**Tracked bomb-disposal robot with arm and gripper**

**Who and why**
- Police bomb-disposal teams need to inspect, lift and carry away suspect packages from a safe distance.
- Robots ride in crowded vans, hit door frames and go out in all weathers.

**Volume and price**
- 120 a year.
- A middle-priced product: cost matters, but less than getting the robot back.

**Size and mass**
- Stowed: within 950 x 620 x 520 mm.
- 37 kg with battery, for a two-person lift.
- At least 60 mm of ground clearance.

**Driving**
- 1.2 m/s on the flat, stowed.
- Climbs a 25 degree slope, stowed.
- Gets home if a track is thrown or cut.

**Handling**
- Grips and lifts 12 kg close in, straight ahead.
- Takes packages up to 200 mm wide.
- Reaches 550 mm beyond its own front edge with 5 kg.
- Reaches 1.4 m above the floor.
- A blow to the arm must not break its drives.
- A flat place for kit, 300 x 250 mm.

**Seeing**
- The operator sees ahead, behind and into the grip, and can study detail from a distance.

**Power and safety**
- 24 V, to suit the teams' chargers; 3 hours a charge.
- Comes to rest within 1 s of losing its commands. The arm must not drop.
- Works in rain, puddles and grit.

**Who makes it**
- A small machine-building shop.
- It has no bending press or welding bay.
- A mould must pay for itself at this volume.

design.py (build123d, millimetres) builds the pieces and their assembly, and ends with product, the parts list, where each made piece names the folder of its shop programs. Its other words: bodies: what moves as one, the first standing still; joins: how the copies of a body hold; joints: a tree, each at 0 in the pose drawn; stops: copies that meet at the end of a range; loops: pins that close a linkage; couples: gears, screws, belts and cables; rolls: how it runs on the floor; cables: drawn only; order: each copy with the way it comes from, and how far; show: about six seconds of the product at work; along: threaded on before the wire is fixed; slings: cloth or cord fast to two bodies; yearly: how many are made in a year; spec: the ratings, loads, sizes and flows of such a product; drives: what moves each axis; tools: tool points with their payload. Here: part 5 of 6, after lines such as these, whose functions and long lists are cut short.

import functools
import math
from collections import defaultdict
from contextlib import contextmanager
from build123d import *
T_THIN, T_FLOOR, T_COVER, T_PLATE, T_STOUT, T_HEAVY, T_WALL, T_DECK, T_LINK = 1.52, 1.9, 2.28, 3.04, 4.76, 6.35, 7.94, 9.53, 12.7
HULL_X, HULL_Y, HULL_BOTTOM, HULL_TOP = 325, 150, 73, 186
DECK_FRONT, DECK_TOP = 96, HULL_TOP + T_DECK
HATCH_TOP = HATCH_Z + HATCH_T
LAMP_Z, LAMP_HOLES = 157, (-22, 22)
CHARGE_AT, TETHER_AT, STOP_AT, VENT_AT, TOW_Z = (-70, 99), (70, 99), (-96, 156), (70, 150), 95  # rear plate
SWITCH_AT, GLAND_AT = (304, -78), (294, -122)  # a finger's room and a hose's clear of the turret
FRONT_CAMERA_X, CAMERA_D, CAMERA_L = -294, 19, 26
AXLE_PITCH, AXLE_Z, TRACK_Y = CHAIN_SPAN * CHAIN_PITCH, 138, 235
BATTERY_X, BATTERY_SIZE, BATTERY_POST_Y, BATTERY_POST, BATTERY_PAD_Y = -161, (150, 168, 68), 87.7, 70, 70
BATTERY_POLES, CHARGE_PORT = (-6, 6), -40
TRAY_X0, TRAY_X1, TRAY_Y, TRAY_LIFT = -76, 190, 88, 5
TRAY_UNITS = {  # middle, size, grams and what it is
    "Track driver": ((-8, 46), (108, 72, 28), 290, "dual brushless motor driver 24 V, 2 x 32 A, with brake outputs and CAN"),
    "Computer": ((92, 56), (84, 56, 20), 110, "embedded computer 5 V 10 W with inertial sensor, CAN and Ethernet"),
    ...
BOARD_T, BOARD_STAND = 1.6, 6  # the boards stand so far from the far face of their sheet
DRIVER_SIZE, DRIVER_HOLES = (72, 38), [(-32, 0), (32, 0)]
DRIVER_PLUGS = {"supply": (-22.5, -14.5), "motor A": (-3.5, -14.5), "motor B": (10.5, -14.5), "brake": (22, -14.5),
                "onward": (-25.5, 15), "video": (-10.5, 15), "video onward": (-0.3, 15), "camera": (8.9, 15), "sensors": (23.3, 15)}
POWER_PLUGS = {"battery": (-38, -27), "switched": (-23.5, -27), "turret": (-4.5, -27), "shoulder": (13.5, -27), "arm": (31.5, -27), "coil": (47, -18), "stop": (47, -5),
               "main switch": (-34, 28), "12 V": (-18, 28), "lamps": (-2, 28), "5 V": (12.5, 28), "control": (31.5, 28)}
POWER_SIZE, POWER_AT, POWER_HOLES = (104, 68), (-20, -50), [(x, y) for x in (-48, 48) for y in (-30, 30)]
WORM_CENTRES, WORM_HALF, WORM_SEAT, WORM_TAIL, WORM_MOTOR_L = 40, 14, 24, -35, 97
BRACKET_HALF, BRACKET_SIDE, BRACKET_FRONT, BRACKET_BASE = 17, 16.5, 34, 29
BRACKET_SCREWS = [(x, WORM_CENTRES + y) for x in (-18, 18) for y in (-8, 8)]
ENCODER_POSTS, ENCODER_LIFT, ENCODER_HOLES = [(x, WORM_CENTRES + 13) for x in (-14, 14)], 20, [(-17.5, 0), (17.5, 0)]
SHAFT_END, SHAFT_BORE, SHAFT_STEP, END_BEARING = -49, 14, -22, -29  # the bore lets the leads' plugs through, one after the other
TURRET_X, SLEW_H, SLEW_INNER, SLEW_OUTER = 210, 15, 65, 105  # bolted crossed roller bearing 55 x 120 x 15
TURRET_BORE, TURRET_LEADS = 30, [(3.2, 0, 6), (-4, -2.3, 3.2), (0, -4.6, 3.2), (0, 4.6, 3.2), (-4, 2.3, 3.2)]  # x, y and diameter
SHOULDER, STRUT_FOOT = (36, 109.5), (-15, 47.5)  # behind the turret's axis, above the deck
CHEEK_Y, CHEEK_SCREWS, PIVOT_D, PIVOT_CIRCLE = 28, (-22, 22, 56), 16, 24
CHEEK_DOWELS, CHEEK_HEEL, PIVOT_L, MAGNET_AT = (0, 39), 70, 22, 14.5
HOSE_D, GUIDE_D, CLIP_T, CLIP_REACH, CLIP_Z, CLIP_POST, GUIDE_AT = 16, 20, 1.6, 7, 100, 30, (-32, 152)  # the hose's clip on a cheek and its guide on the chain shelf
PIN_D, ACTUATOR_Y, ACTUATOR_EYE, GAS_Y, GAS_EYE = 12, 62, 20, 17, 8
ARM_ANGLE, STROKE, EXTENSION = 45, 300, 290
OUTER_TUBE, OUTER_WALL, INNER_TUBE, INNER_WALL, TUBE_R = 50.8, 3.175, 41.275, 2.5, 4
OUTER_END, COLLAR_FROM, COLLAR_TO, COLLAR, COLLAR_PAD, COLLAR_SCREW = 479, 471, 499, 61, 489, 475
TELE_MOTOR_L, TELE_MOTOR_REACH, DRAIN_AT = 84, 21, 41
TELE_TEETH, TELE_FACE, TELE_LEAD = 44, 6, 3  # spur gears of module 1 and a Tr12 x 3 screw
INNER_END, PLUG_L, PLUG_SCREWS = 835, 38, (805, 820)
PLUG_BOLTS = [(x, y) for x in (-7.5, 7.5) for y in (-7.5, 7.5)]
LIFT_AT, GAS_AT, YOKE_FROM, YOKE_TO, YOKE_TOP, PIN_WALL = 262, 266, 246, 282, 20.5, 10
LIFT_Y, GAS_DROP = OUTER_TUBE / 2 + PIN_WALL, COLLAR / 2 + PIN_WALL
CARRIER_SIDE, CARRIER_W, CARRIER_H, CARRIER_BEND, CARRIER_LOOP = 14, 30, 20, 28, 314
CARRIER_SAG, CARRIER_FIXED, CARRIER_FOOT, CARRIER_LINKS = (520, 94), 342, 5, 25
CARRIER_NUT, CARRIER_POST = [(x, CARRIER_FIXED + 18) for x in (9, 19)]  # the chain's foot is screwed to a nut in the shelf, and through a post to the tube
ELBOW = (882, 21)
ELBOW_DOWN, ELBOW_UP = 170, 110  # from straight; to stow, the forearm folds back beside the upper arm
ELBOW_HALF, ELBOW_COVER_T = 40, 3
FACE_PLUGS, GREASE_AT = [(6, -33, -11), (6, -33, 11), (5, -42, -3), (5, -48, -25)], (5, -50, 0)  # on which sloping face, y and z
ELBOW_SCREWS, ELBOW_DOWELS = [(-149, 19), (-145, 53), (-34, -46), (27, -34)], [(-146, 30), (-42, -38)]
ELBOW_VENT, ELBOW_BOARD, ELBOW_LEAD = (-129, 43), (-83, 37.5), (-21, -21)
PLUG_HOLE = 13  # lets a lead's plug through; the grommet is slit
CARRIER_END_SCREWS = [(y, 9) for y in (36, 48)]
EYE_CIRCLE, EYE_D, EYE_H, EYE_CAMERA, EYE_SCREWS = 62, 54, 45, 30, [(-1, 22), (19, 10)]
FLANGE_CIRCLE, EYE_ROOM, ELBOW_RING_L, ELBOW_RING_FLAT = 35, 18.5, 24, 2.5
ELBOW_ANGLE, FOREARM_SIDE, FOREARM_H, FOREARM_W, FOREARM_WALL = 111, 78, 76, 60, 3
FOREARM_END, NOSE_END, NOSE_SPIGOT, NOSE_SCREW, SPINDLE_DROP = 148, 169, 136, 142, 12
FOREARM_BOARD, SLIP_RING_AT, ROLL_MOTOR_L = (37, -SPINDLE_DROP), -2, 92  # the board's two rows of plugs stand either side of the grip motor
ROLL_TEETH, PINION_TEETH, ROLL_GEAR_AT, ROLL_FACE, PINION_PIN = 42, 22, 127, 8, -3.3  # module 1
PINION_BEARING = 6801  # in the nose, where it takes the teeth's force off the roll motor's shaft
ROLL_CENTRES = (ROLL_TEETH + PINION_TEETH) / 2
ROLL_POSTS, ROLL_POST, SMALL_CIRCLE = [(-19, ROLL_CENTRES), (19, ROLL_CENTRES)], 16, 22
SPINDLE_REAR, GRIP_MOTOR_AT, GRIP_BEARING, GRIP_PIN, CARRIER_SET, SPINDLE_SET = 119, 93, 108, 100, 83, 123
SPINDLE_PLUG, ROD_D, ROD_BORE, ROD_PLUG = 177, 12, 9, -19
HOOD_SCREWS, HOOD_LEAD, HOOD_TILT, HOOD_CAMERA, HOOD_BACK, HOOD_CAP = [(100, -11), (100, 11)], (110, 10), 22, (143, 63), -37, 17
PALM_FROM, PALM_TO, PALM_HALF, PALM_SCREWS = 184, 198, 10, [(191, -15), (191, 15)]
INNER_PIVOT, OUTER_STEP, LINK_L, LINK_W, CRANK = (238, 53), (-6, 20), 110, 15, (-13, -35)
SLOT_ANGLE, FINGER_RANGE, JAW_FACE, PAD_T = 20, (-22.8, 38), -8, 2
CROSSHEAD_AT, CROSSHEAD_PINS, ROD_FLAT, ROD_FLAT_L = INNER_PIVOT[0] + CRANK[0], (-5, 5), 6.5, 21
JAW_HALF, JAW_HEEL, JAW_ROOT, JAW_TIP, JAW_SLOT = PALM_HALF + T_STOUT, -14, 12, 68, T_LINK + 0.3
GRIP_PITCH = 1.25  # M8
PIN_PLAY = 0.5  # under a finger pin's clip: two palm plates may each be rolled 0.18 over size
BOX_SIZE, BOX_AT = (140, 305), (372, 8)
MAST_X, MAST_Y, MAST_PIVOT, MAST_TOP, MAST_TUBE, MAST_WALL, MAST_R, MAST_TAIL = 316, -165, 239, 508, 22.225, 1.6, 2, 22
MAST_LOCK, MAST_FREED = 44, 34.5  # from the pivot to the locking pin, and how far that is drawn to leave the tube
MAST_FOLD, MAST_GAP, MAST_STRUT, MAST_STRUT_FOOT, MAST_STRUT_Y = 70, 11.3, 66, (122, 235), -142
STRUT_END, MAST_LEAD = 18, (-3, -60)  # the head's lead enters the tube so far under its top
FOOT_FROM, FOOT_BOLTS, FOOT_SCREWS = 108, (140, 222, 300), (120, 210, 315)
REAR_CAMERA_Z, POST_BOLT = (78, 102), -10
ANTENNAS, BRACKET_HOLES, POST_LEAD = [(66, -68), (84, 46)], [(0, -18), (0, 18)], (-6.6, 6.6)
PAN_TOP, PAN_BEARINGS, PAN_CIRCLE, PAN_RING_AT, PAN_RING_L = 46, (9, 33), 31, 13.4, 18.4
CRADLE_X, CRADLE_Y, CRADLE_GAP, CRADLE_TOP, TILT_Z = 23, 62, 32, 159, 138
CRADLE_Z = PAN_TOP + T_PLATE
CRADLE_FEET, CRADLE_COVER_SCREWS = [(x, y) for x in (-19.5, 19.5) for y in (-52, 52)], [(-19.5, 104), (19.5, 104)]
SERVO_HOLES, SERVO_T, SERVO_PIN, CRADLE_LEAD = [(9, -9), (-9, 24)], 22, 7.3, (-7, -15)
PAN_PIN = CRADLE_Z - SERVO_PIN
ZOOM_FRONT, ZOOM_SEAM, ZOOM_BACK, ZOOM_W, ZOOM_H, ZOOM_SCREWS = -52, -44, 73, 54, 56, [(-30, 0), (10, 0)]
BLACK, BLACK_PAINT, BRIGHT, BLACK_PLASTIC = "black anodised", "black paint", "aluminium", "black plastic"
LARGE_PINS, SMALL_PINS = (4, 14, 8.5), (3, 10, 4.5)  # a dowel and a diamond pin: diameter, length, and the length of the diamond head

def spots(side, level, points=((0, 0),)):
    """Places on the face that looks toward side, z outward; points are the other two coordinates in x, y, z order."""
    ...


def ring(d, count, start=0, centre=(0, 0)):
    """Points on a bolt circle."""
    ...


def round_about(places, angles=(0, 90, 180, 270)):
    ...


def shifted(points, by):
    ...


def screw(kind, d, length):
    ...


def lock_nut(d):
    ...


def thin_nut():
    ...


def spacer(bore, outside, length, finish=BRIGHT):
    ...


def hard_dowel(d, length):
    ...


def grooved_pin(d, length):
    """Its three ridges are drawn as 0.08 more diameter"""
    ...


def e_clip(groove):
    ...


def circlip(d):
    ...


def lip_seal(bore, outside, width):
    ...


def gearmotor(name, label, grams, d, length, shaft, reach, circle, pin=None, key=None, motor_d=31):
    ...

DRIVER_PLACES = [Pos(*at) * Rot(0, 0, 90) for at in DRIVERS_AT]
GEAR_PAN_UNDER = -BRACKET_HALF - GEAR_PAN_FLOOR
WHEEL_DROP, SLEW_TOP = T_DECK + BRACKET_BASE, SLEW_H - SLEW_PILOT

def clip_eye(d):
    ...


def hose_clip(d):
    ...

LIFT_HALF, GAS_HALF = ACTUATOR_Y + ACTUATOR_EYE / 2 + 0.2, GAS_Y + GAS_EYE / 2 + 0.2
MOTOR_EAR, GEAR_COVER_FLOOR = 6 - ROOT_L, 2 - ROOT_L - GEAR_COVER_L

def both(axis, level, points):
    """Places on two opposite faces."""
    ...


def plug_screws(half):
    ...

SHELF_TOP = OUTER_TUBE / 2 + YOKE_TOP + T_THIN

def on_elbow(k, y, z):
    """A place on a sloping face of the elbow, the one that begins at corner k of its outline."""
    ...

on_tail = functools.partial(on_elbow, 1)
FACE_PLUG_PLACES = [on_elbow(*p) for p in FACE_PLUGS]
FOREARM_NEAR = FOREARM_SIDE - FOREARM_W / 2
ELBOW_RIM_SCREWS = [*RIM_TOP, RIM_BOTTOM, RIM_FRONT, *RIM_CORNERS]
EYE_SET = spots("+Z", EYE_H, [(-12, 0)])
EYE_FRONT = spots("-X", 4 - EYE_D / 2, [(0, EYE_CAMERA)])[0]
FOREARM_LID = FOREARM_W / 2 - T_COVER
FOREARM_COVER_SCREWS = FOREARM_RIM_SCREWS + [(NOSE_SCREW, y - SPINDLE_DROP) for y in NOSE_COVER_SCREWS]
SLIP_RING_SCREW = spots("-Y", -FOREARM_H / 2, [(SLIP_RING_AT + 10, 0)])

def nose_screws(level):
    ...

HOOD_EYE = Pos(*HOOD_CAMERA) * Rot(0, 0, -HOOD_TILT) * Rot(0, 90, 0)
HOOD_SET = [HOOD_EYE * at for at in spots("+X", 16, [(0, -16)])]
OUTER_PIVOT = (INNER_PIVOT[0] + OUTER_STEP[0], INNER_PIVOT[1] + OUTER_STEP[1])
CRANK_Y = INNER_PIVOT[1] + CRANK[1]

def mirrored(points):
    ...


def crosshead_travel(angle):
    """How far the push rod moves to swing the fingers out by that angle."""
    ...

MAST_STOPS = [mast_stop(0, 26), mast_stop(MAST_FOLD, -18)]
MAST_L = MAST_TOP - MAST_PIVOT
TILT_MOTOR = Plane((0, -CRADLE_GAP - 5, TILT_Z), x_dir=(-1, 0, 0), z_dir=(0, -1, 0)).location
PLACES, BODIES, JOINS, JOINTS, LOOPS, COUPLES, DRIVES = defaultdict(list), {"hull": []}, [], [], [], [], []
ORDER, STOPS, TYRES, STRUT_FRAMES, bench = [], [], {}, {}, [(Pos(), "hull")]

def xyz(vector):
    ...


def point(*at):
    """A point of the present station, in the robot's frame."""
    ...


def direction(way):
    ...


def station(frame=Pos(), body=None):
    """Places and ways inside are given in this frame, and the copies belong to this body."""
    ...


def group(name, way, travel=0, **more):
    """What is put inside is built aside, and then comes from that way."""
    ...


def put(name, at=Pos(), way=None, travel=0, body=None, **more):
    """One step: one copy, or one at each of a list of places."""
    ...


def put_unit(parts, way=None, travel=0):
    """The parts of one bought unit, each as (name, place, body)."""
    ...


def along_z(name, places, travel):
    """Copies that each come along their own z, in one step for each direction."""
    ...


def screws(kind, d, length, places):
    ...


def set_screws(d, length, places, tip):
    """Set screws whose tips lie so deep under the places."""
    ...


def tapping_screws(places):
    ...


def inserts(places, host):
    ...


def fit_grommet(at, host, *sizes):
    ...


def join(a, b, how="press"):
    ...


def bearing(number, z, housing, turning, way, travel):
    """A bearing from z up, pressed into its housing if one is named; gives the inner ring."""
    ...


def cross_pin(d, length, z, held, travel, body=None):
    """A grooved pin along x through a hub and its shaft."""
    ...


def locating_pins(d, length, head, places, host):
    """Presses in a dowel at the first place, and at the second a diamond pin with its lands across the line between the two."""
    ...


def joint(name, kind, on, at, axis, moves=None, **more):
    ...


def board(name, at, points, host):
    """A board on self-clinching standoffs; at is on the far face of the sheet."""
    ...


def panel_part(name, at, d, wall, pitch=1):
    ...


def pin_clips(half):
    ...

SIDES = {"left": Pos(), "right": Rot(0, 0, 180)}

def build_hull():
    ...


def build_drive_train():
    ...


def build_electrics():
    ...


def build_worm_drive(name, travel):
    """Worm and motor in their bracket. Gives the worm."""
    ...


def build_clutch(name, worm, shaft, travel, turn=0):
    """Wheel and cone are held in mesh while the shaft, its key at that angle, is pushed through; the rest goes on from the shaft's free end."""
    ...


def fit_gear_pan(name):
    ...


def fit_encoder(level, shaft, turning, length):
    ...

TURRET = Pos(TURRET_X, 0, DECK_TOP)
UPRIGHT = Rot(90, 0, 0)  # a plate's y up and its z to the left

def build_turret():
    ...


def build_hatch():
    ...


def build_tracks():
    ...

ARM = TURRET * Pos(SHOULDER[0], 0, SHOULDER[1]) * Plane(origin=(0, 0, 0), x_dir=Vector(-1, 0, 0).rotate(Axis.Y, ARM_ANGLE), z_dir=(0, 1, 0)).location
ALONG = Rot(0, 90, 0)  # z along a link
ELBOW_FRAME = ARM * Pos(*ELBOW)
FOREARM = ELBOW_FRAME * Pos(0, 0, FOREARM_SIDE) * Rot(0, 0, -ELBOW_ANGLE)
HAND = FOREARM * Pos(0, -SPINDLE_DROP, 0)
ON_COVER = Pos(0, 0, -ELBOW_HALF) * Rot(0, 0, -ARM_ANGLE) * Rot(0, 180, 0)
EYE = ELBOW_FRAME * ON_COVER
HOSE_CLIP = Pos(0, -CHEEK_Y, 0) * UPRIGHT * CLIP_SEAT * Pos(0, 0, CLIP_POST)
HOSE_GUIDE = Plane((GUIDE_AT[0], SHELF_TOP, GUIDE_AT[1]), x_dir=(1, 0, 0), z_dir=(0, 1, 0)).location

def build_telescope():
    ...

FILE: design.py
def build_elbow():
    joint("elbow", "hinge", "inner arm", (0, 0, FOREARM_NEAR), "+Z", "forearm", range=[ELBOW_ANGLE - ELBOW_DOWN, ELBOW_ANGLE + ELBOW_UP])
    housing = put("Elbow housing")
    fit_grommet([on_tail(42, -CARRIER_SIDE - 7)], housing, 6, PLUG_HOLE, 14)
    with station(Pos(-ELBOW[0], -ELBOW[1]) * ALONG):
        put("Tube plug", Pos(), "-Z", 10)
        screws("Cap", 6, 20, spots("-Z", INNER_END - 8, PLUG_BOLTS))
    far = bearing(6805, BRACKET_BASE, housing, "forearm", "-Z", 75)
    join(put(lip_seal(25, 32, 4), Pos(0, 0, ELBOW_HALF - 4), "+Z", 6), housing)
    worm = build_worm_drive("elbow", 70)
    screws("Sunk", 5, 20, spots("+Z", ELBOW_HALF, BRACKET_SCREWS))
    screws("Button", 3, 5, FACE_PLUG_PLACES)
    with station(body="forearm"):
        shaft = build_clutch("elbow", worm, "Elbow shaft", 95, -ELBOW_ANGLE)
    fit_gear_pan("elbow")
    screws("Button", 3, 6, spots("-Z", GEAR_PAN_UNDER, ENCODER_POSTS))
    along_z("Grease nipple", [on_elbow(*GREASE_AT)], 18)
    join([far, bearing(6803, END_BEARING - 5, None, "forearm", "-Z", 24)], shaft)
    locating_pins(*SMALL_PINS, spots("-Z", SMALL_PINS[1] - ELBOW_HALF, ELBOW_DOWELS[::-1]), housing)
    with group("elbow cover", "-Z", 30):
        cover = put("Elbow cover")
        fit_grommet(spots("-Z", -ELBOW_HALF, [ELBOW_LEAD]), cover, 9, PLUG_HOLE, 3)
        board("Joint driver", Pos(*ELBOW_BOARD, -ELBOW_HALF), DRIVER_HOLES, cover)
        panel_part("Vent plug", spots("-Z", -ELBOW_HALF, [ELBOW_VENT])[0], 12, ELBOW_COVER_T)
    screws("Cap", 4, 10, spots("-Z", -ELBOW_HALF, ELBOW_SCREWS))
    along_z("Black screw M3x8", spots("-Z", -ELBOW_HALF, ELBOW_RIM_SCREWS), 9)
    fit_encoder(-ELBOW_HALF, shaft, "forearm", 12)
    with station(Pos(0, 0, SHAFT_END) * Rot(0, 0, -ARM_ANGLE)):
        join(put_unit([("Elbow slip ring barrel", Pos(), "forearm"), ("Elbow slip ring stub", Pos(), None)], "-Z", ELBOW_RING_L + 2)[0], shaft, "glue")
    with station(ON_COVER):
        with group("elbow camera", "+Z", 18):
            inserts(EYE_SET, eye_housing := put("Elbow camera housing"))
            put("Bullet camera", EYE_FRONT * Pos(0, 0, -4), "-X", 40)
            set_screws(3, 6, EYE_SET, EYE_H - EYE_CAMERA - CAMERA_D / 2)
            join(put("Camera window", EYE_FRONT * Pos(0, 0, -4), "-X", 12), eye_housing, "glue")
            tapping_screws(spots("+Z", EYE_H, EYE_SCREWS))
        screws("Cap", 3, 6, spots("+Z", 3, ring(EYE_CIRCLE, 4, 45)))


def build_wrist():
    joint("wrist roll", "hinge", "forearm", (0, 0, NOSE_END), "+Z", "gripper", range=[-360, 360])
    joint("roll motor", "hinge", "forearm", (0, ROLL_CENTRES, ROLL_GEAR_AT), "+Z")
    joint("grip screw", "hinge", "gripper", (0, 0, GRIP_BEARING), "+Z")
    joint("grip", "slide", "gripper", (0, 0, PALM_FROM), "+Z", "push rod", range=[round(crosshead_travel(a), 1) for a in FINGER_RANGE])
    nose = put("Wrist nose")
    front_ring = bearing(6805, NOSE_END - 12, nose, "gripper", "+Z", 15)
    join(put(lip_seal(28, 37, 4), Pos(0, 0, NOSE_END - 4), "+Z", 6), nose)
    with station(Pos(0, ROLL_CENTRES, 0)):
        pinion_ring = bearing(PINION_BEARING, NOSE_SPIGOT, nose, "roll motor", "-Z", 8)
    with station(body="gripper"):
        # A tube through the empty rear seat backs the front inner ring while the spindle is pressed in.
        join(front_ring, spindle := put("Spindle", Pos(), "+Z", 55))
    # The rear bearing is pressed by both rings at once, with the nose's face and the spindle's head both backed.
    join(bearing(6805, NOSE_SPIGOT, nose, "gripper", "-Z", 30), spindle)
    with station(body="gripper"):
        join(put("Rod wiper", Pos(0, 0, PALM_TO) * Rot(180, 0, 0), "+Z", 5), spindle)
        with group("grip drive", "-Z", 70):
            gear = put("Roll gear")
            with group("grip screw", "+Z", 45):
                lead = put("Grip screw", body="grip screw")
                join(bearing(308, GRIP_BEARING, gear, "grip screw", "+Z", 75), lead)
                put(thin_nut(), Pos(0, 0, SPINDLE_REAR), "+Z", 68, "grip screw")
            grip_motor = put_unit([("Grip motor case", Pos(0, 0, GRIP_MOTOR_AT), None), ("Grip motor shaft", Pos(0, 0, GRIP_MOTOR_AT), "grip screw")], "-Z", 32)
            set_screws(3, 3, round_about(spots("+X", 17, [(0, CARRIER_SET)]), (0, 90)), 3)
            cross_pin(2, 12, GRIP_PIN, [lead, grip_motor[1]], 25, "grip screw")
        set_screws(4, 6, round_about(spots("+X", 17, [(0, SPINDLE_SET)]), (0, 180)), 6.5)
        set_screws(6, 6, spots("+X", 17, [(0, SPINDLE_PLUG)]), 6)
    stator, rotor = put_unit([("Wrist slip ring stator", Pos(0, 0, SLIP_RING_AT), None), ("Wrist slip ring rotor", Pos(0, 0, SLIP_RING_AT), "gripper")], "-Z", 24)
    encoder, magnet = put_unit([("Roll encoder", Pos(0, 0, SLIP_RING_AT), None), ("Roll encoder magnet", Pos(0, 0, SLIP_RING_AT - 2.5), "gripper")], "-Z", 10)
    join([rotor, magnet], grip_motor[0], "glue")
    join(encoder, stator, "glue")
    plate = NOSE_SPIGOT - ROLL_POST - T_PLATE
    put(spacer(3.2, 6, ROLL_POST), [Pos(*p, NOSE_SPIGOT - ROLL_POST) for p in ROLL_POSTS], "-Z", 10)
    with station(Pos(0, ROLL_CENTRES, plate)), group("roll motor", [("-Z", 16), ("+Y", 35)]):
        case, shaft = gearmotor("Roll motor", "planetary gear motor 28 mm, 24 V 20 W, 260:1, 20 rpm, 4.5 N m, with spring brake 2.5 W and encoder", 255, 28, ROLL_MOTOR_L, 8, 17, SMALL_CIRCLE, (3, ROLL_GEAR_AT + PINION_PIN - plate), motor_d=24)
        roll_motor = put_unit([(case, Pos(), None), (shaft, Rot(0, 0, -90), "roll motor")])
        put("Roll motor plate", Pos(), "+Z", 20)
        screws("Sunk", 3, 8, spots("+Z", T_PLATE, ring(SMALL_CIRCLE, 4, 45)))
        with station(Pos(0, 0, ROLL_GEAR_AT - plate) * Rot(0, 0, -90), "roll motor"):
            pinion = put("Roll pinion", Pos(), "+Z", 16)
            cross_pin(3, 14, PINION_PIN, [pinion, roll_motor[1]], 16)
    join(pinion_ring, pinion)
    screws("Cap", 3, 25, spots("-Z", plate, ROLL_POSTS))
    push_rod = put("Push rod", Pos(0, 0, CROSSHEAD_AT), "+Z", 62, "push rod")
    join(put("Bore plug", Pos(0, 0, CROSSHEAD_AT + ROD_PLUG), "+Z", 32, "push rod"), push_rod, "glue")
    COUPLES.append({"follows": "roll motor", "drive": "wrist roll", "ratio": -ROLL_TEETH / PINION_TEETH, "between": [pinion, gear]})
    COUPLES.append({"follows": "grip screw", "drive": "grip", "ratio": -360 / GRIP_PITCH, "between": [lead, push_rod]})
    DRIVES.append({"joint": "wrist roll", "by": roll_motor, "rated": 8, "peak": 11, "speed": 60, "brake": True})
    # At the push rod: 400 and 495 N at each jaw; 2600 N ask 2.25 N m of the motor. Opening, the controller stops at 1100 N, for the roll gear's set screws;
    # after a grip, only once the current has fallen below that limit, since loosening 2600 N asks 1.2 N m and the limit is 0.95.
    DRIVES.append({"joint": "grip", "by": grip_motor, "rated": 2600, "peak": 3200, "speed": 1.6})
    return push_rod


def finger_pin(at):
    put("Finger pin", Pos(*at), "+Z", 36)
    put(e_clip(5), Pos(*at, -JAW_HALF - PIN_PLAY - 0.7), "-X", 8)


def build_gripper(push_rod):
    put("Palm plate", Pos(0, 0, -JAW_HALF), "-Z", 10)
    screws("Cap", 4, 12, spots("-Z", -JAW_HALF, PALM_SCREWS))
    plates = [put("Crosshead", Pos(CROSSHEAD_AT, 0, -ROD_FLAT - T_PLATE), "+X", 40, "push rod")]
    for name, flip, up in (("upper", Pos(), "+Z"), ("lower", Rot(180, 0, 0), "-Z")):
        with station(flip):
            inner, outer, jaw = name + " inner link", name + " outer link", name + " jaw"
            for piece_name, body, pivot in (("Inner link", inner, INNER_PIVOT), ("Outer link", outer, OUTER_PIVOT)):
                joint(body, "hinge", "gripper", (*pivot, 0), "+Z")
                with station(Pos(*pivot), body), group(body, up, 30):
                    link = put(piece_name)
                    join(along_z("Link bush", both("Z", T_LINK / 2, [(0, 0)]), 8), link)
                    if body == inner:
                        join(put(hard_dowel(5, 18), Pos(*CRANK, -9), "+Z", 18), link)
            joint(jaw, "hinge", inner, (INNER_PIVOT[0] + LINK_L, INNER_PIVOT[1], 0), "+Z")
            LOOPS.append({"between": [outer, jaw], "at": point(OUTER_PIVOT[0] + LINK_L, OUTER_PIVOT[1], 0), "axis": direction("+Z")})
            LOOPS.append({"type": "slot", "between": ["push rod", inner], "at": point(CROSSHEAD_AT, CRANK_Y, 0), "axis": direction("+Z"), "along": direction((math.tan(math.radians(SLOT_ANGLE)), 1, 0))})
            with station(Pos(INNER_PIVOT[0] + LINK_L, INNER_PIVOT[1]), jaw):
                block = put("Jaw", Pos(), "+X", 25)
                join(put("Jaw pad", Pos(0, JAW_FACE, 0) * UPRIGHT, "-Y", 5), block, "glue")
                for at in ((0, 0), OUTER_STEP):
                    finger_pin(at)
    with station(body="push rod"):
        plates.append(put("Crosshead", Pos(CROSSHEAD_AT, 0, ROD_FLAT), "+Z", 10))
        for pin in put(grooved_pin(4, 18), [Pos(CROSSHEAD_AT + x, 0, -9) for x in CROSSHEAD_PINS], "+Z", 20):
            join([*plates, push_rod], pin)
    put("Palm plate", Pos(0, 0, PALM_HALF), "+Z", 10)
    screws("Cap", 4, 12, spots("+Z", JAW_HALF, PALM_SCREWS))
    for at in mirrored([INNER_PIVOT, OUTER_PIVOT]):
        finger_pin(at)

def build_forearm():
    fit_grommet(spots("+Y", FOREARM_H / 2, [HOOD_LEAD]), put("Forearm", Pos(), "+Z", 10), 3, 9, 3)
    screws("Cap", 5, 12, spots("+Z", 5 - FOREARM_W / 2, ring(FLANGE_CIRCLE, 6)))
    fit_grommet(spots("+Z", 5 - FOREARM_W / 2), "Elbow shaft-1", 13, 17, 8)  # shields the lead from the bore's edge
    with station(Pos(0, -SPINDLE_DROP, 0)), group("wrist", "+Z", 65):
        with station(ALONG):
            push_rod = build_wrist()
        with station(body="gripper"):
            build_gripper(push_rod)
    screws("Sunk", 3, 8, nose_screws(FOREARM_H / 2))
    screws("Button", 3, 8, SLIP_RING_SCREW)
    with group("gripper camera", "+Y", 10):
        inserts(HOOD_SET, hood := put("Gripper camera hood"))
        put("Bullet camera", HOOD_EYE, tuple(HOOD_EYE.z_axis.direction), 30)
        set_screws(3, 6, HOOD_SET, 16 - CAMERA_D / 2)
        join(put("Hood cap", HOOD_EYE * Pos(0, 15, 0), tuple(HOOD_EYE.y_axis.direction), 10), hood, "glue")
    along_z(screw("Cap", 3, 10), spots("+Y", FOREARM_H / 2 + 7, HOOD_SCREWS), 45)
    with group("forearm cover", "+Z", 20):
        cover = put("Forearm cover", Pos(0, 0, FOREARM_LID))
        board("Joint driver", Pos(*FOREARM_BOARD, FOREARM_W / 2) * Rot(180, 0, 0), DRIVER_HOLES, cover)
    screws("Button", 3, 8, spots("+Z", FOREARM_W / 2, FOREARM_COVER_SCREWS))


def hang_strut(name, parts, on, to, foot, head, way, travel=30):
    """A strut between two points of the robot's frame, with its joints; parts are body and rod, and the fitting on both ends if it has one."""
    line = Vector(head) - Vector(foot)
    STRUT_FRAMES[name] = Plane(foot, x_dir=(line.Z, 0, -line.X), z_dir=line).location
    with station(STRUT_FRAMES[name]):
        joint(name, "hinge", on, (0, 0, 0), "+Y")
        joint(name + " rod", "slide", name, (0, 0, line.length / 2), "+Z")
        LOOPS.append({"between": [name + " rod", to], "at": xyz(head), "axis": [0, 1, 0]})
        tip = Pos(0, 0, line.length)
        ends = [(end, at, body) for end in parts[2:] for at, body in ((Pos(), name), (tip * Rot(180, 0, 0), name + " rod"))]
        return put_unit([(parts[0], Pos(), name), (parts[1], tip, name + " rod"), *ends], way, travel)


def build_arm():
    with station(ARM, "upper arm"):
        joint("shoulder", "hinge", "turret", (0, 0, 0), "+Z", "upper arm", range=[-ARM_ANGLE, 90 - ARM_ANGLE])
        with group("upper arm", "+X", 120), station(ALONG):
            build_telescope()
    with station(TURRET * Pos(SHOULDER[0], 0, SHOULDER[1]), "turret"):
        for turn in SIDES.values():
            with station(turn * Pos(0, -CHEEK_Y - T_DECK, 0) * UPRIGHT):
                pin = put("Shoulder pin", Pos(), "+Z", 25)
                screws("Sunk", 3, 10, spots("+Z", 3, ring(PIVOT_CIRCLE, 3, 90)))
        join(put("Shoulder encoder", Pos(0, CHEEK_Y + T_DECK - PIVOT_L, 0) * Rot(-90, 0, 0), "+Y", 28), pin, "glue")
    with station(TURRET * HOSE_CLIP, "turret"):
        put(spacer(4.3, 8, CLIP_POST, BLACK), Pos(0, 0, -CLIP_POST), "+Z", 5)
        put(hose_clip(HOSE_D), Pos(), "+Z", 5)
        screws("Cap", 4, 40, spots("+Z", CLIP_T))
    foot = TURRET * Pos(STRUT_FOOT[0], 0, STRUT_FOOT[1]) * Rot(-90, 0, 0)
    lift, gas = ARM * Pos(LIFT_AT, LIFT_Y), ARM * Pos(GAS_AT, -GAS_DROP)
    at = lambda frame, y: (frame * Pos(0, 0, y)).position
    for side, way in (("left", -1), ("right", 1)):
        hang_strut(side + " gas strut", ("Gas strut body", "Gas strut rod"), "turret", "upper arm", at(foot, way * GAS_Y), at(gas, way * GAS_Y), (-3, 0, 2), 75)
    with station(gas, "upper arm"):
        put("Strut pin", Pos(), "-Z", 55)
        with station(Rot(0, 0, 90)):
            pin_clips(GAS_HALF)
    with station(foot, "turret"):
        put(spacer(12.2, 18, 25.6, BLACK), Pos(0, 0, -12.8), "-X", 30)
        put(spacer(12.2, 18, 6.6, BLACK), [Pos(0, 0, z) for z in (GAS_HALF, -GAS_HALF - 6.6)], "-X", 30)
        put("Lift pin", Pos(), [("+Z", 116), ("-Y", 150)])
        for way, z in (("+Z", CHEEK_Y + T_DECK), ("-Z", -CHEEK_Y - T_DECK - 14.3)):
            put(spacer(12.2, 18, 14.3, BLACK), Pos(0, 0, z), way, 42)
    with station(lift, "upper arm"):
        put("Lift pin", Pos(), "-Z", 110)
        for way, z in (("+Z", COLLAR / 2), ("-Z", -COLLAR / 2 - 21.3)):
            put(spacer(12.2, 19, 21.3, BLACK), Pos(0, 0, z), way, 55)
    for side, way, out in (("left", -1, "-Y"), ("right", 1, "+Y")):
        actuator = hang_strut(side + " actuator", ("Actuator housing", "Actuator rod"), "turret", "upper arm", at(foot, way * ACTUATOR_Y), at(lift, way * ACTUATOR_Y), out)
    DRIVES.append({"joint": "shoulder", "by": actuator, "rated": 210, "peak": 270, "speed": 9})
    for frame, body in ((foot, "turret"), (lift * Rot(0, 0, 180), "upper arm")):
        with station(frame, body):
            pin_clips(LIFT_HALF)
    with station(ELBOW_FRAME, "inner arm"), group("elbow", "+X", 45):
        build_elbow()
    with station(ARM * ALONG, "inner arm"):
        screws("Button", 5, 8, plug_screws(INNER_TUBE / 2))
    with station(FOREARM, "forearm"):
        build_forearm()
    with station(ARM, "upper arm"):
        put("Cable chain", body="inner arm", in_place="threaded")  # it is drawn over the harness, then screwed on at both ends
        for (x, z), length in ((CARRIER_POST, 30), (CARRIER_NUT, 10)):
            screws("Cap", 3, length, spots("+Y", SHELF_TOP + CARRIER_FOOT, [(z, -x)]))
    with station(ELBOW_FRAME, "inner arm"):
        screws("Cap", 3, 10, [on_tail(*p) * Pos(0, 0, 4) for p in CARRIER_END_SCREWS])


MAST = Pos(MAST_X, MAST_Y, MAST_PIVOT)
HEAD = Pos(MAST_X, MAST_Y, MAST_TOP)


def bolt(d, length, at, grip):
    """A bolt from the place along -z, and its nut beyond the grip."""
    with station(at):
        screws("Cap", d, length, [Pos()])
        put(lock_nut(d), Pos(0, 0, -grip) * Rot(180, 0, 0), "-Z", length - grip + 2)


def build_head():
    joint("pan", "hinge", "mast", (0, 0, PAN_TOP), "+Z", "cradle")
    joint("tilt", "hinge", "cradle", (0, 0, TILT_Z), "+Y", "camera", range=[-45, 45])
    post = put("Pan post")
    put("Antenna bracket", Pos(0, 0, 5), "+Z", 48)
    screws("Sunk", 3, 8, spots("+Z", 5 + T_PLATE, BRACKET_HOLES))
    with station(body="cradle"):
        with group("pan housing", "+Z", 45):
            housing = put("Pan housing")
            # The ring is turned until its leads stand under the housing's hole, and draws them through as it goes in.
            outer, inner = put_unit([("Pan slip ring outer", Pos(0, 0, PAN_RING_AT), None), ("Pan slip ring inner", Pos(0, 0, PAN_RING_AT), "mast")], "-Z", 26)
            rings = [bearing(number, z, housing, "mast", way, 20) for number, z, way in zip((6705, 6801), PAN_BEARINGS, ("-Z", "+Z"))]
        join(outer, housing, "glue")
        join(inner, post, "glue")
        join(rings, post)
        put(circlip(12), Pos(0, 0, PAN_BEARINGS[1] + 5), "+Z", 14, "mast")
        base = put("Cradle base", Pos(0, 0, PAN_TOP), "+Z", 8)
        screws("Sunk", 3, 8, spots("+Z", CRADLE_Z, ring(PAN_CIRCLE, 4, 0)))
        fit_grommet(spots("+Z", CRADLE_Z, [CRADLE_LEAD]), base, 4, 6, 3)
        pan = put_unit([("Head motor case", Pos(0, 0, CRADLE_Z), None), ("Head motor shaft", Pos(0, 0, CRADLE_Z) * Rot(0, 0, 45) * Rot(180, 0, 0), "mast")], "+Z", 12)
        screws("Button", 3, 25, spots("+Z", CRADLE_Z + SERVO_T, SERVO_HOLES))
        with station(Rot(0, 0, 45), "mast"):
            cross_pin(2, 12, PAN_PIN, [post, pan[1]], 29)
        with group("cradle", "+Z", 35):
            inserts([TILT_MOTOR * Pos(*p) for p in SERVO_HOLES], put("Cradle"))
            with station(Pos(0, 0, TILT_Z), "camera"), group("camera", "+Z", 60):
                inserts(spots("+Y", CRADLE_GAP - 0.4), put("Camera tray"))
                put_unit([("Zoom camera", Pos(), None), ("Zoom lens", spots("-X", ZOOM_FRONT + 10)[0], None)], "+Z", 55)
                screws("Sunk", 3, 8, spots("-Z", -ZOOM_H / 2 - 3, ZOOM_SCREWS))
            with station(TILT_MOTOR):
                with group("tilt motor", "+Z", 36):
                    tilt = put_unit([("Head motor case", Pos(), None), ("Head motor shaft", Rot(180, 0, 0), "camera")])
                    cross_pin(2, 14, -SERVO_PIN, tilt[1], 14, "camera")
                screws("Button", 3, 25, spots("+Z", SERVO_T, SERVO_HOLES))
            with station(spots("+Y", CRADLE_GAP - 0.4, [(0, TILT_Z)])[0], "camera"):  # this sleeve turns in the cradle's nylon wall
                put(spacer(3.2, 6, 6), Pos(), "+Z", 35)
                along_z(screw("Button", 3, 10), spots("+Z", 6), 36)
            for side, y in (("-Y", -CRADLE_Y), ("+Y", CRADLE_Y + T_THIN)):
                put("Cradle cover", Pos(0, y, 0) * UPRIGHT, side, 5)
            tapping_screws(both("Y", CRADLE_Y + T_THIN, CRADLE_COVER_SCREWS))
        tapping_screws(spots("-Z", PAN_TOP, CRADLE_FEET))
    for name, p in zip(("Long antenna", "Short antenna"), ANTENNAS):
        panel_part("Antenna base", Pos(*p, 5 + T_PLATE), 12, T_PLATE)
        put(name, Pos(*p, 47 + T_PLATE), "+Z", 10)
    DRIVES.append({"joint": "pan", "by": pan, "rated": 1, "peak": 2, "speed": 130})
    DRIVES.append({"joint": "tilt", "by": tilt, "rated": 1, "peak": 2, "speed": 50})


def build_mast():
    outer = MAST_GAP + T_PLATE
    left = lambda y, p: spots("-Y", y, [p])[0]
    with group("mast", "+Z", 100):
        put("Mast foot", Pos(0, MAST_Y, DECK_TOP))
        for side, y in (("-Y", -MAST_GAP), ("+Y", outer)):
            put("Mast cheek", Pos(0, MAST_Y + y, 0) * UPRIGHT, side, 5)
        screws("Button", 4, 10, [Pos(0, MAST_Y, 0) * at for at in both("Y", outer, [(x, DECK_TOP + T_DECK / 2) for x in FOOT_SCREWS])])
        with station(MAST, "mast"):
            joint("mast", "hinge", "hull", (0, 0, 0), "-Y", range=[0, MAST_FOLD], after={"mast pin": MAST_FREED}, holds_by=["Mast pin-1", "Mast tube-1"])
            tube = put("Mast tube", Pos(), "+Z", 65)
            fit_grommet(spots("+Y", MAST_TUBE / 2 + 0.7, [(MAST_LEAD[0], MAST_L + MAST_LEAD[1])]), tube, 5, 8, 3)
            put(spacer(6.2, 10, 19), left(9.5, (0, MAST_STRUT)), "-Z", MAST_STRUT + MAST_TAIL + 6)  # keeps the strut's bolt from crushing the tube
            put("Rear camera", Pos(MAST_TUBE / 2, 0, 0), "+X", 10)
            along_z(screw("Button", 4, 10), spots("-X", MAST_TUBE / 2 - MAST_WALL, [(0, z) for z in REAR_CAMERA_Z]), 32)
        bolt(6, 40, left(MAST_Y - outer, (MAST_X, MAST_PIVOT)), 2 * outer)
        for p, angle in zip(MAST_STOPS, (0, MAST_FOLD)):
            STOPS.append({"joint": "mast", "at": angle, "between": [tube, put(spacer(4.2, 8, 2 * MAST_GAP), left(MAST_Y + MAST_GAP, p), "+X", 25)]})
            bolt(4, 35, left(MAST_Y - outer, p), 2 * outer)
        head = (MAST_X, MAST_PIVOT + MAST_STRUT)
        put(spacer(6.2, 10, 2 * MAST_GAP), left(MAST_Y + MAST_GAP, MAST_STRUT_FOOT), "+Z", 25)
        seats = ((MAST_STRUT_FOOT, "hull", outer, 50), (head, "mast", MAST_TUBE / 2, 45))  # the strut lies on the inner side, away from the track
        for p, body, face, _ in seats:
            put(spacer(6.2, 10, round(MAST_STRUT_Y - 3.7 - MAST_Y - face, 1)), spots("+Y", MAST_Y + face, [p])[0], "+Y", 10, body)
        hang_strut("mast strut", ("Mast strut body", "Mast strut rod", "Mast strut end"), "hull", "mast", *[Vector(x, MAST_STRUT_Y, z) for x, z in (MAST_STRUT_FOOT, head)], "+Y")
        for p, body, face, length in seats:
            with station(body=body):
                bolt(6, length, left(MAST_Y - face, p), MAST_STRUT_Y + 3.7 - MAST_Y + face)
        with station(Pos(MAST_X, MAST_Y + outer, MAST_PIVOT + MAST_LOCK) * Rot(0, 0, 180) * UPRIGHT):
            joint("mast pin", "slide", "hull", (0, 0, 0), "+Z", range=[0, MAST_FREED], comes_out=True)
            put("Mast pin", Pos(), "+Z", 40, "mast pin")
    screws("Cap", 5, 16, spots("+Z", DECK_TOP + T_DECK, [(x, MAST_Y) for x in FOOT_BOLTS]))
    with station(HEAD, "mast"):
        with group("mast head", "+Z", 25):
            build_head()
        bolt(4, 30, left(-MAST_TUBE / 2, (0, POST_BOLT)), MAST_TUBE)


def take_load():
    """The jaws hold the carton by friction."""
    with station(HAND):
        joint("load", "slide", "gripper", (BOX_AT[0], 0, 0), "+X", range=[0, 130], loose=True)
        put("Carton", Pos(BOX_AT[0], 0, BOX_AT[1]), "+X", 130, "load")


build_hull()
build_drive_train()
build_electrics()
build_tracks()
build_turret()
build_hatch()
build_mast()
build_arm()
take_load()


# ---------------------------------------------------------------- cables but for the hoses
# Rails:  24 V from the battery, 60 A and 100 A for 10 s, through the 80 A main fuse. With every drive at its peak the robot takes 88 A.
#         24 V switched by the 100 A contactor: to the track driver, and through the power board's three 7.5 A fuses to the joint drivers.
#         12 V, 2 A, and 5 V, 2 A, from the power board's converters, behind its 3 A fuse and the main switch.
#         A brake chopper on the switched rail burns what the motors feed back with the contactor open (53 J at most), and holds it at 31 V.
# Stop:   the contactor's coil lies in series with one contact of the stop button and with two switches on the power board. One is held by
#         a timer that runs out 0.5 s after the computer's last heartbeat, the other by a latch that the timer and the button's second
#         contact clear, and that only the operator's new command sets. The computer reads back button and contactor. All drives lose
#         their supply; the brakes of turret, elbow and wrist fall in, and screws hold shoulder, telescope and grip. The brake relay's coil
#         lies beside the contactor's, and its contacts break the leads of both track brakes, however long the motors keep the rail alive.
# Loads:  track motors with brakes and encoders, 31 A peak each           track driver, one cable each
#         turret motor 3.4 A with brake and encoder, telescope 2.6 A      first fuse, joint driver 1; the telescope's lead through the turret's bore
#         shoulder actuators with Hall sensors, 2.7 A each                second fuse, joint driver 2; through the turret's bore
#         absolute encoders of telescope and shoulder, 5 V                sensor plugs of drivers 1 and 2; one lead through the turret's bore
#         pan and tilt motors with sensors, 0.6 A each                    second fuse, joint driver 3; mast lead and pan slip ring
#         elbow motor 3.4 A with brake and encoder                        third fuse, joint driver 4 in the elbow; arm harness in hose and cable chain
#         roll motor 1.3 A with brake and encoder, grip motor 1.7 A       third fuse, joint driver 5 in the forearm; elbow slip ring, wrist slip ring
#         five cameras, 12 V                                              video encoder; the arm's two ride in the arm harness and plug into drivers 4 and 5
#         lamps 12 V 0.5 A, radio 12 V, computer 5 V                      power board; CAN runs with the drivers' supply
#         charger, 5 A                                                    the battery's fused charging port, from the 3-pole bayonet socket; the tether has the M12
# Limits: each bridge cuts at 4 A and reports its current, from which its controller sets the grip and the smaller motors' peaks.
# Plugs:  each lead ends in a keyed plug. On the power board only the three outputs to the joint drivers are alike, pin for pin. Folded back
#         along the lead, the plugs pass the shafts' bores and the holes of the slit grommets and seals, so arm, elbow, forearm and mast
#         come off without a cut. The hatch camera's lead parts at a plug in its slack.
# Twist:  the leads through the turret are torsion cable, good for 360 degrees a metre. They are laid at the middle of its range, so that
#         the 0.38 m of their loops take 113 degrees each way. Elbow, wrist and pan have slip rings.
# Hose:   a clip holds the arm's hose to the turret, 13 mm inside the mast's strut. It slides through a guide on the chain shelf as the
#         shoulder moves, and the harness's turn ahead of the shelf takes up the length.
# The computer's inertial sensor is on its own board. There is no fan: the hull gives off the heat.

CABLES = []
RED, LEAD, SIGNAL = "red rubber", "black rubber", "grey rubber"
TRAY_TOP, BOARD_TOP = HULL_BOTTOM + TRAY_LIFT + T_THIN, HULL_BOTTOM + TRAY_LIFT + BOARD_STAND + BOARD_T


def on(body, frame, *points):
    return [(body, (frame * Pos(*p)).position) for p in points]


def in_hull(*points):
    return on("hull", Pos(), *points)


def cable(d, finish, *runs):
    """A cable along the runs' points, each corner bent at three diameters' radius."""
    corners = [corner for run in runs for corner in run]
    legs = [b - a for (_, a), (_, b) in zip(corners, corners[1:])]
    through = [(*corners[0], legs[0])]
    for (body, at), before, after in zip(corners[1:], legs, legs[1:]):
        cut = max(3.1 * d * math.tan(math.radians(before.get_angle(after)) / 2), 1)
        through += [(body, at - before.normalized() * cut, before), (body, at + after.normalized() * cut, after)]
    through.append((*corners[-1], legs[-1]))
    kept = [p for p, last in zip(through, [None, *through]) if not last or (p[1] - last[1]).dot(last[2].normalized()) > 0.5 or p is through[-1]]
    CABLES.append({"d": d, "finish": finish, "through": [[body, xyz(at), xyz(way.normalized())] for body, at, way in kept]})


def pair(apart, *runs):
    """A motor's red and black lead, side by side in that direction."""
    for way, finish in ((-0.7, RED), (0.7, LEAD)):
        cable(1.3, finish, *[[(body, at + Vector(apart) * way) for body, at in run] for run in runs])


def terminal(name, along=0):
    (x, y), (_, width, height), *_ = TRAY_UNITS[name]
    return (x + along, y - width / 2 + 6.5, TRAY_TOP + height)


def power_plug(name):
    return (*shifted([POWER_PLUGS[name]], POWER_AT)[0], BOARD_TOP)


def driver_plug(k, name):
    return tuple((DRIVER_PLACES[k - 1] * Pos(*DRIVER_PLUGS[name], BOARD_TOP)).position)


def rise(start, z, *on_to):
    """Up from a terminal, and on at that height."""
    return in_hull(start, *[(*p[:2], z) for p in (start, *on_to)])


def link(d, finish, start, end, z, *by):
    cable(d, finish, rise(start, z, *by, end), in_hull(end))


def wire_hull():
    pole = lambda y: (BATTERY_X + BATTERY_SIZE[0] / 2 - 16, y, HULL_BOTTOM + BATTERY_SIZE[2] + 10)
    link(6.3, RED, pole(BATTERY_POLES[0]), terminal("Main fuse", -20), 173)
    link(6.3, LEAD, pole(BATTERY_POLES[1]), terminal("Track driver", -44), 173)
    link(6.3, RED, terminal("Main fuse", 20), terminal("Contactor", -8), 137)
    link(6.3, RED, terminal("Contactor", 8), terminal("Track driver", -34), 145)
    link(2.5, RED, terminal("Main fuse", 13), power_plug("battery"), 112)
    link(2.5, LEAD, terminal("Track driver", -48), power_plug("battery"), 119)
    link(4, RED, terminal("Contactor", 3), power_plug("switched"), 129)
    link(4, LEAD, terminal("Track driver", -39), power_plug("switched"), 124)
    link(2.5, SIGNAL, terminal("Contactor", -2), power_plug("coil"), 124)
    link(2.5, SIGNAL, terminal("Brake relay", 6), power_plug("coil"), 118)
    for along in (-6, 0):  # each track brake's lead runs through a contact of the relay
        link(2.5, SIGNAL, terminal("Brake relay", along), terminal("Track driver", 26 - along), 124 + along)
    link(3, RED, terminal("Contactor", 11), terminal("Brake chopper", -10), 132)
    link(3, LEAD, terminal("Track driver", -29), terminal("Brake chopper", 10), 128)
    for name, plug, z in (("Radio", "12 V", 116), ("Video encoder", "12 V", 112), ("Computer", "5 V", 120), ("Computer", "control", 124)):
        link(3, LEAD, power_plug(plug), terminal(name, z - 130), z)
    link(3, SIGNAL, terminal("Computer", -30), terminal("Track driver", 40), 119)
    link(3, SIGNAL, terminal("Computer", 10), terminal("Video encoder", 4), 111)
    link(3, SIGNAL, terminal("Radio", -6), terminal("Video encoder", 12), 109)
    link(4, LEAD, power_plug("turret"), driver_plug(1, "supply"), 118, (10, -98), (75, -98))
    link(4, LEAD, power_plug("shoulder"), driver_plug(2, "supply"), 125, (25, -103), (115, -103))
    link(4, LEAD, driver_plug(2, "onward"), driver_plug(3, "supply"), 108)
    link(1.5, SIGNAL, driver_plug(1, "brake"), driver_plug(1, "motor A"), 100)  # a branch of the turret motor's lead
    for k, plug in ((2, "sensors"), (3, "sensors"), (3, "motor B")):  # branches of the actuators' and the mast's leads
        link(2.5, SIGNAL, driver_plug(k, plug), driver_plug(k, "motor A"), 100)
    for along, plug, z in ((-24, power_plug("arm"), 122), (36, driver_plug(3, "motor A"), 115)):  # video branches of the arm's and the mast's leads
        link(2, SIGNAL, terminal("Video encoder", along), plug, z)
    cable(7, LEAD, rise(terminal("Track driver", -20), 160, (-70, 62), (-228, 62)), in_hull((-AXLE_PITCH + 22, 74, 150)))
    cable(7, LEAD, rise(terminal("Track driver", 20), 150, (60, -50), (225, -74)), in_hull((AXLE_PITCH - 21, -78, 145)))
    motor_tail, worm_z = TURRET_X + WORM_TAIL - T_STOUT - WORM_MOTOR_L, DECK_TOP - WHEEL_DROP
    cable(3.5, LEAD, rise(driver_plug(1, "motor A"), 128, (motor_tail - 16, -10)), in_hull((motor_tail - 16, WORM_CENTRES, worm_z), (motor_tail, WORM_CENTRES, worm_z)))
    cable(2.5, SIGNAL, rise(driver_plug(1, "sensors"), worm_z - 45.5, (170, -30), (TURRET_X - 12, -13)))
    link(2, SIGNAL, driver_plug(1, "sensors"), driver_plug(2, "sensors"), 104)  # the telescope's branch of the encoders' lead
    cable(3, LEAD, rise(power_plug("main switch"), 178, (150, -58), (260, SWITCH_AT[1]), (SWITCH_AT[0] - 8, SWITCH_AT[1])))
    cable(3, LEAD, rise(power_plug("stop"), 178, (150, -64), (240, STOP_AT[0])), in_hull((285, *STOP_AT), (HULL_X - 20, *STOP_AT)))
    for way in (-1, 1):
        cable(2, LEAD, rise(power_plug("lamps"), 180, (way * 150, -44), (way * 255, -44), (way * (HULL_X - 17), 0)), in_hull((way * (HULL_X - 17), 0, LAMP_Z), (way * HULL_X, 0, LAMP_Z)))
    slack = (-60, -24), (-60, -58), (-235, -58), (-235, -80), (-90, -80), (-90, -102), (-245, -102), (-245, 0)  # the hatch can be laid beside the robot
    cable(2, SIGNAL, rise(terminal("Video encoder", -32), 177, *slack, (FRONT_CAMERA_X + 12, 0)), in_hull((FRONT_CAMERA_X + 12, 0, HATCH_TOP + 24), (FRONT_CAMERA_X + 8, 0, HATCH_TOP + 31)))
    charger, tether = rise(pole(CHARGE_PORT), 165, (-60, -86)) + in_hull((30, -86, 140), (150, -86, 128)), rise(terminal("Video encoder", 20), 128, (150, 74))
    for (y, z), run in ((CHARGE_AT, charger), (TETHER_AT, tether)):
        cable(3.5, LEAD, run, in_hull((195, y, 128), (235, y, z), (HULL_X - 12, y, z)))


def through_turret(k, start, z, top, *on_to):
    """The kth of the turret's leads: from a plug down to the floor, loose round a loop that takes up the twist, up the bore to that height, and on."""
    x, y, d = TURRET_LEADS[k]
    loop = [(TURRET_X + 3 * x, 3 * y - 50), (285 + 3 * x, 3 * y - 50), (285 + 3 * x, 3 * y + 48), (TURRET_X + x, 3 * y + 48), (TURRET_X + x, y)]
    cable(d, LEAD, rise(start, z, loop[0]), in_hull(*[(*p, 82) for p in loop]), on("turret", TURRET, (x, y, 0), (x, y, top)), *on_to)


HOSE = (on("turret", TURRET, (42, 15, 41)) + on("turret", TURRET * HOSE_CLIP * clip_eye(HOSE_D), (0, 63, 0), (0, -40, 0))
        + on("upper arm", ARM, (68, 77, -24)) + on("upper arm", ARM * ALONG * HOSE_GUIDE * clip_eye(GUIDE_D), (0, 32, 0), (0, -55, 0)))


def wire_arm():
    low, side = SHELF_TOP + CARRIER_H / 2, -CARRIER_SIDE
    high, tail = low + 2 * CARRIER_BEND, Pos(*ELBOW) * on_tail(42, side - 7)
    elbow_plug = lambda name, lift=0: (*shifted([DRIVER_PLUGS[name]], ELBOW_BOARD)[0], BOARD_STAND + BOARD_T + lift - ELBOW_HALF)
    forearm_plug = lambda name, lift=0: (FOREARM_BOARD[0] + DRIVER_PLUGS[name][0], FOREARM_BOARD[1] - DRIVER_PLUGS[name][1], FOREARM_W / 2 - BOARD_STAND - BOARD_T - lift)
    cable(HOSE_D, LEAD, HOSE)
    through_turret(0, power_plug("arm"), 136, 41, HOSE,
          on("upper arm", ARM, *[(CARRIER_FIXED + x, y, z) for x, y, z in ((2, 56, 10), (64, 60, 26), (64, 61, side), (7, 61, side), (-14, low, side))], (CARRIER_LOOP - CARRIER_BEND + 3, low, side), (CARRIER_LOOP - CARRIER_BEND + 3, high, side)),
          on("inner arm", ARM, (420, high - 7, side), (*CARRIER_SAG, side), (620, 80, side - 4)), on("inner arm", ARM * tail, (0, 0, 16), (0, 0, -20)), on("inner arm", ELBOW_FRAME, elbow_plug("supply", 10)))
    through_turret(1, driver_plug(1, "motor B"), 122, 37, [(body, at + Vector(0, 0, -4)) for body, at in HOSE[:4]],
          on("upper arm", ARM, (112, 66, -10), (112, TELE_TEETH, 0), (MOTOR_EAR + TELE_MOTOR_L, TELE_TEETH, 0)))
    outside = CHEEK_Y + T_DECK + 5  # the encoders' lead is tied at the shoulder's axis, where it forks
    fork = on("turret", TURRET, (SHOULDER[0], outside, SHOULDER[1] - 22))
    through_turret(4, driver_plug(2, "sensors"), 108, 33, on("turret", TURRET, (SHOULDER[0], 10, 54), (SHOULDER[0], outside - 1, 54)), fork)
    cable(1.5, SIGNAL, fork, on("turret", TURRET, *[(SHOULDER[0], y, SHOULDER[1]) for y in (outside, CHEEK_Y + T_DECK - PIVOT_L + 8)]))
    cable(1.5, SIGNAL, fork, on("turret", TURRET, (SHOULDER[0] + 4, outside, SHOULDER[1] - 4)), on("upper arm", ARM, *[(GEAR_COVER_FLOOR + 5.5, TELE_TEETH, z) for z in (outside, 11)]))
    for k, way, plug in ((2, -1, "motor A"), (3, 1, "motor B")):
        body = ("left", "right")[way > 0] + " actuator"
        through_turret(k, driver_plug(2, plug), 114 + 3 * way, 33, on("turret", TURRET, (28, 14 * way, 53), (28, 50 * way, 54)), on(body, STRUT_FRAMES[body], (46, 0, 20)))
    tail_x = WORM_TAIL - T_STOUT - WORM_MOTOR_L
    cable(3, LEAD, on("inner arm", ELBOW_FRAME, elbow_plug("motor A", 10), (-98, 21, -14), (-120, 21, -10), (tail_x + 4, 26.5, -4)))
    cable(1.5, SIGNAL, on("inner arm", ELBOW_FRAME, elbow_plug("brake", 8), (-70, 20, -14), (-120, 20, -4), (tail_x + 8, 26, 0)))
    to_eye = on("inner arm", ELBOW_FRAME, (-31, 24, -24), (-31, -4, -24), (*ELBOW_LEAD, -24))
    beside = lambda run, dx, dy: [(body, (ELBOW_FRAME * Pos(dx, dy) * ELBOW_FRAME.inverse() * Pos(at)).position) for body, at in run]
    cable(2, SIGNAL, on("inner arm", ELBOW_FRAME, elbow_plug("sensors", 8)), beside(to_eye, -2.4, 2.4), on("inner arm", ELBOW_FRAME, (ELBOW_LEAD[0] - 2.4, ELBOW_LEAD[1] + 2.4, -45), (-11, -13, -45)))
    cable(2, SIGNAL, on("inner arm", ELBOW_FRAME, elbow_plug("camera", 8), (-60, 38, -21)), beside(to_eye, 2.4, -2.4), on("inner arm", EYE, (3.4, -29.7, 13), (14, 0, 13), (14, 0, EYE_CAMERA), (7, 0, EYE_CAMERA)))
    loop = [(0, 0), (0, 29), (60, 29), (60, forearm_plug("supply")[1]), forearm_plug("supply")[:2]]  # lies loose under the motors, so that the cover comes off with its board
    cable(4, LEAD, on("inner arm", ELBOW_FRAME, elbow_plug("onward", 10), (-92, 34, -21.5)), to_eye, on("inner arm", ELBOW_FRAME, (*ELBOW_LEAD, -55), (-2.5, -2.5, -55)))
    cable(4, LEAD, on("forearm", ELBOW_FRAME, (0, 0, SHAFT_END + ELBOW_RING_L)), on("forearm", FOREARM, *[(*p, -17) for p in loop], forearm_plug("supply", 10)))
    roll_tail, (x, y, _) = NOSE_SPIGOT - ROLL_POST - T_PLATE - ROLL_MOTOR_L, forearm_plug("motor B")
    for plug, z in (("motor A", 3), ("brake", -3)):
        pair(FOREARM.x_axis.direction, on("forearm", FOREARM, forearm_plug(plug, 10), (forearm_plug(plug)[0], y + 1.5, z), (roll_tail + 3, y + 6, z)))
    pair(FOREARM.y_axis.direction, on("forearm", FOREARM, forearm_plug("motor B", 10), (x, y, 7), (SLIP_RING_AT + 25, y, 7), (SLIP_RING_AT + 17, -3.5, 7)))
    pair((0, 1, 0), on("gripper", HAND, (SLIP_RING_AT + 19, -5, 0), (SLIP_RING_AT + 22, -7, 0)))
    x, y, _ = forearm_plug("sensors")
    cable(2, SIGNAL, on("forearm", FOREARM, forearm_plug("sensors", 8), (x, -30, 7), (8, -30, 7), (SLIP_RING_AT - 4, -20.5, 7)))
    cable(2, SIGNAL, on("forearm", FOREARM, forearm_plug("sensors", 8), (x - 12, -30, 9.5), (-12, -27, 9.5), (-12, 20, 6), (roll_tail, 20, 6)))
    behind = [("forearm", (FOREARM * HOOD_EYE * Pos(*p)).position) for p in ((0, 0, -CAMERA_L - 7), (0, 0, -CAMERA_L))]
    cable(2, SIGNAL, on("forearm", FOREARM, forearm_plug("camera", 8), (56, -30.5, 3), (92, -30.5, 9), (102, -28, 23), (HOOD_LEAD[0], 29, 23), (HOOD_LEAD[0], 29, HOOD_LEAD[1]), (HOOD_LEAD[0], 58, HOOD_LEAD[1])), behind)
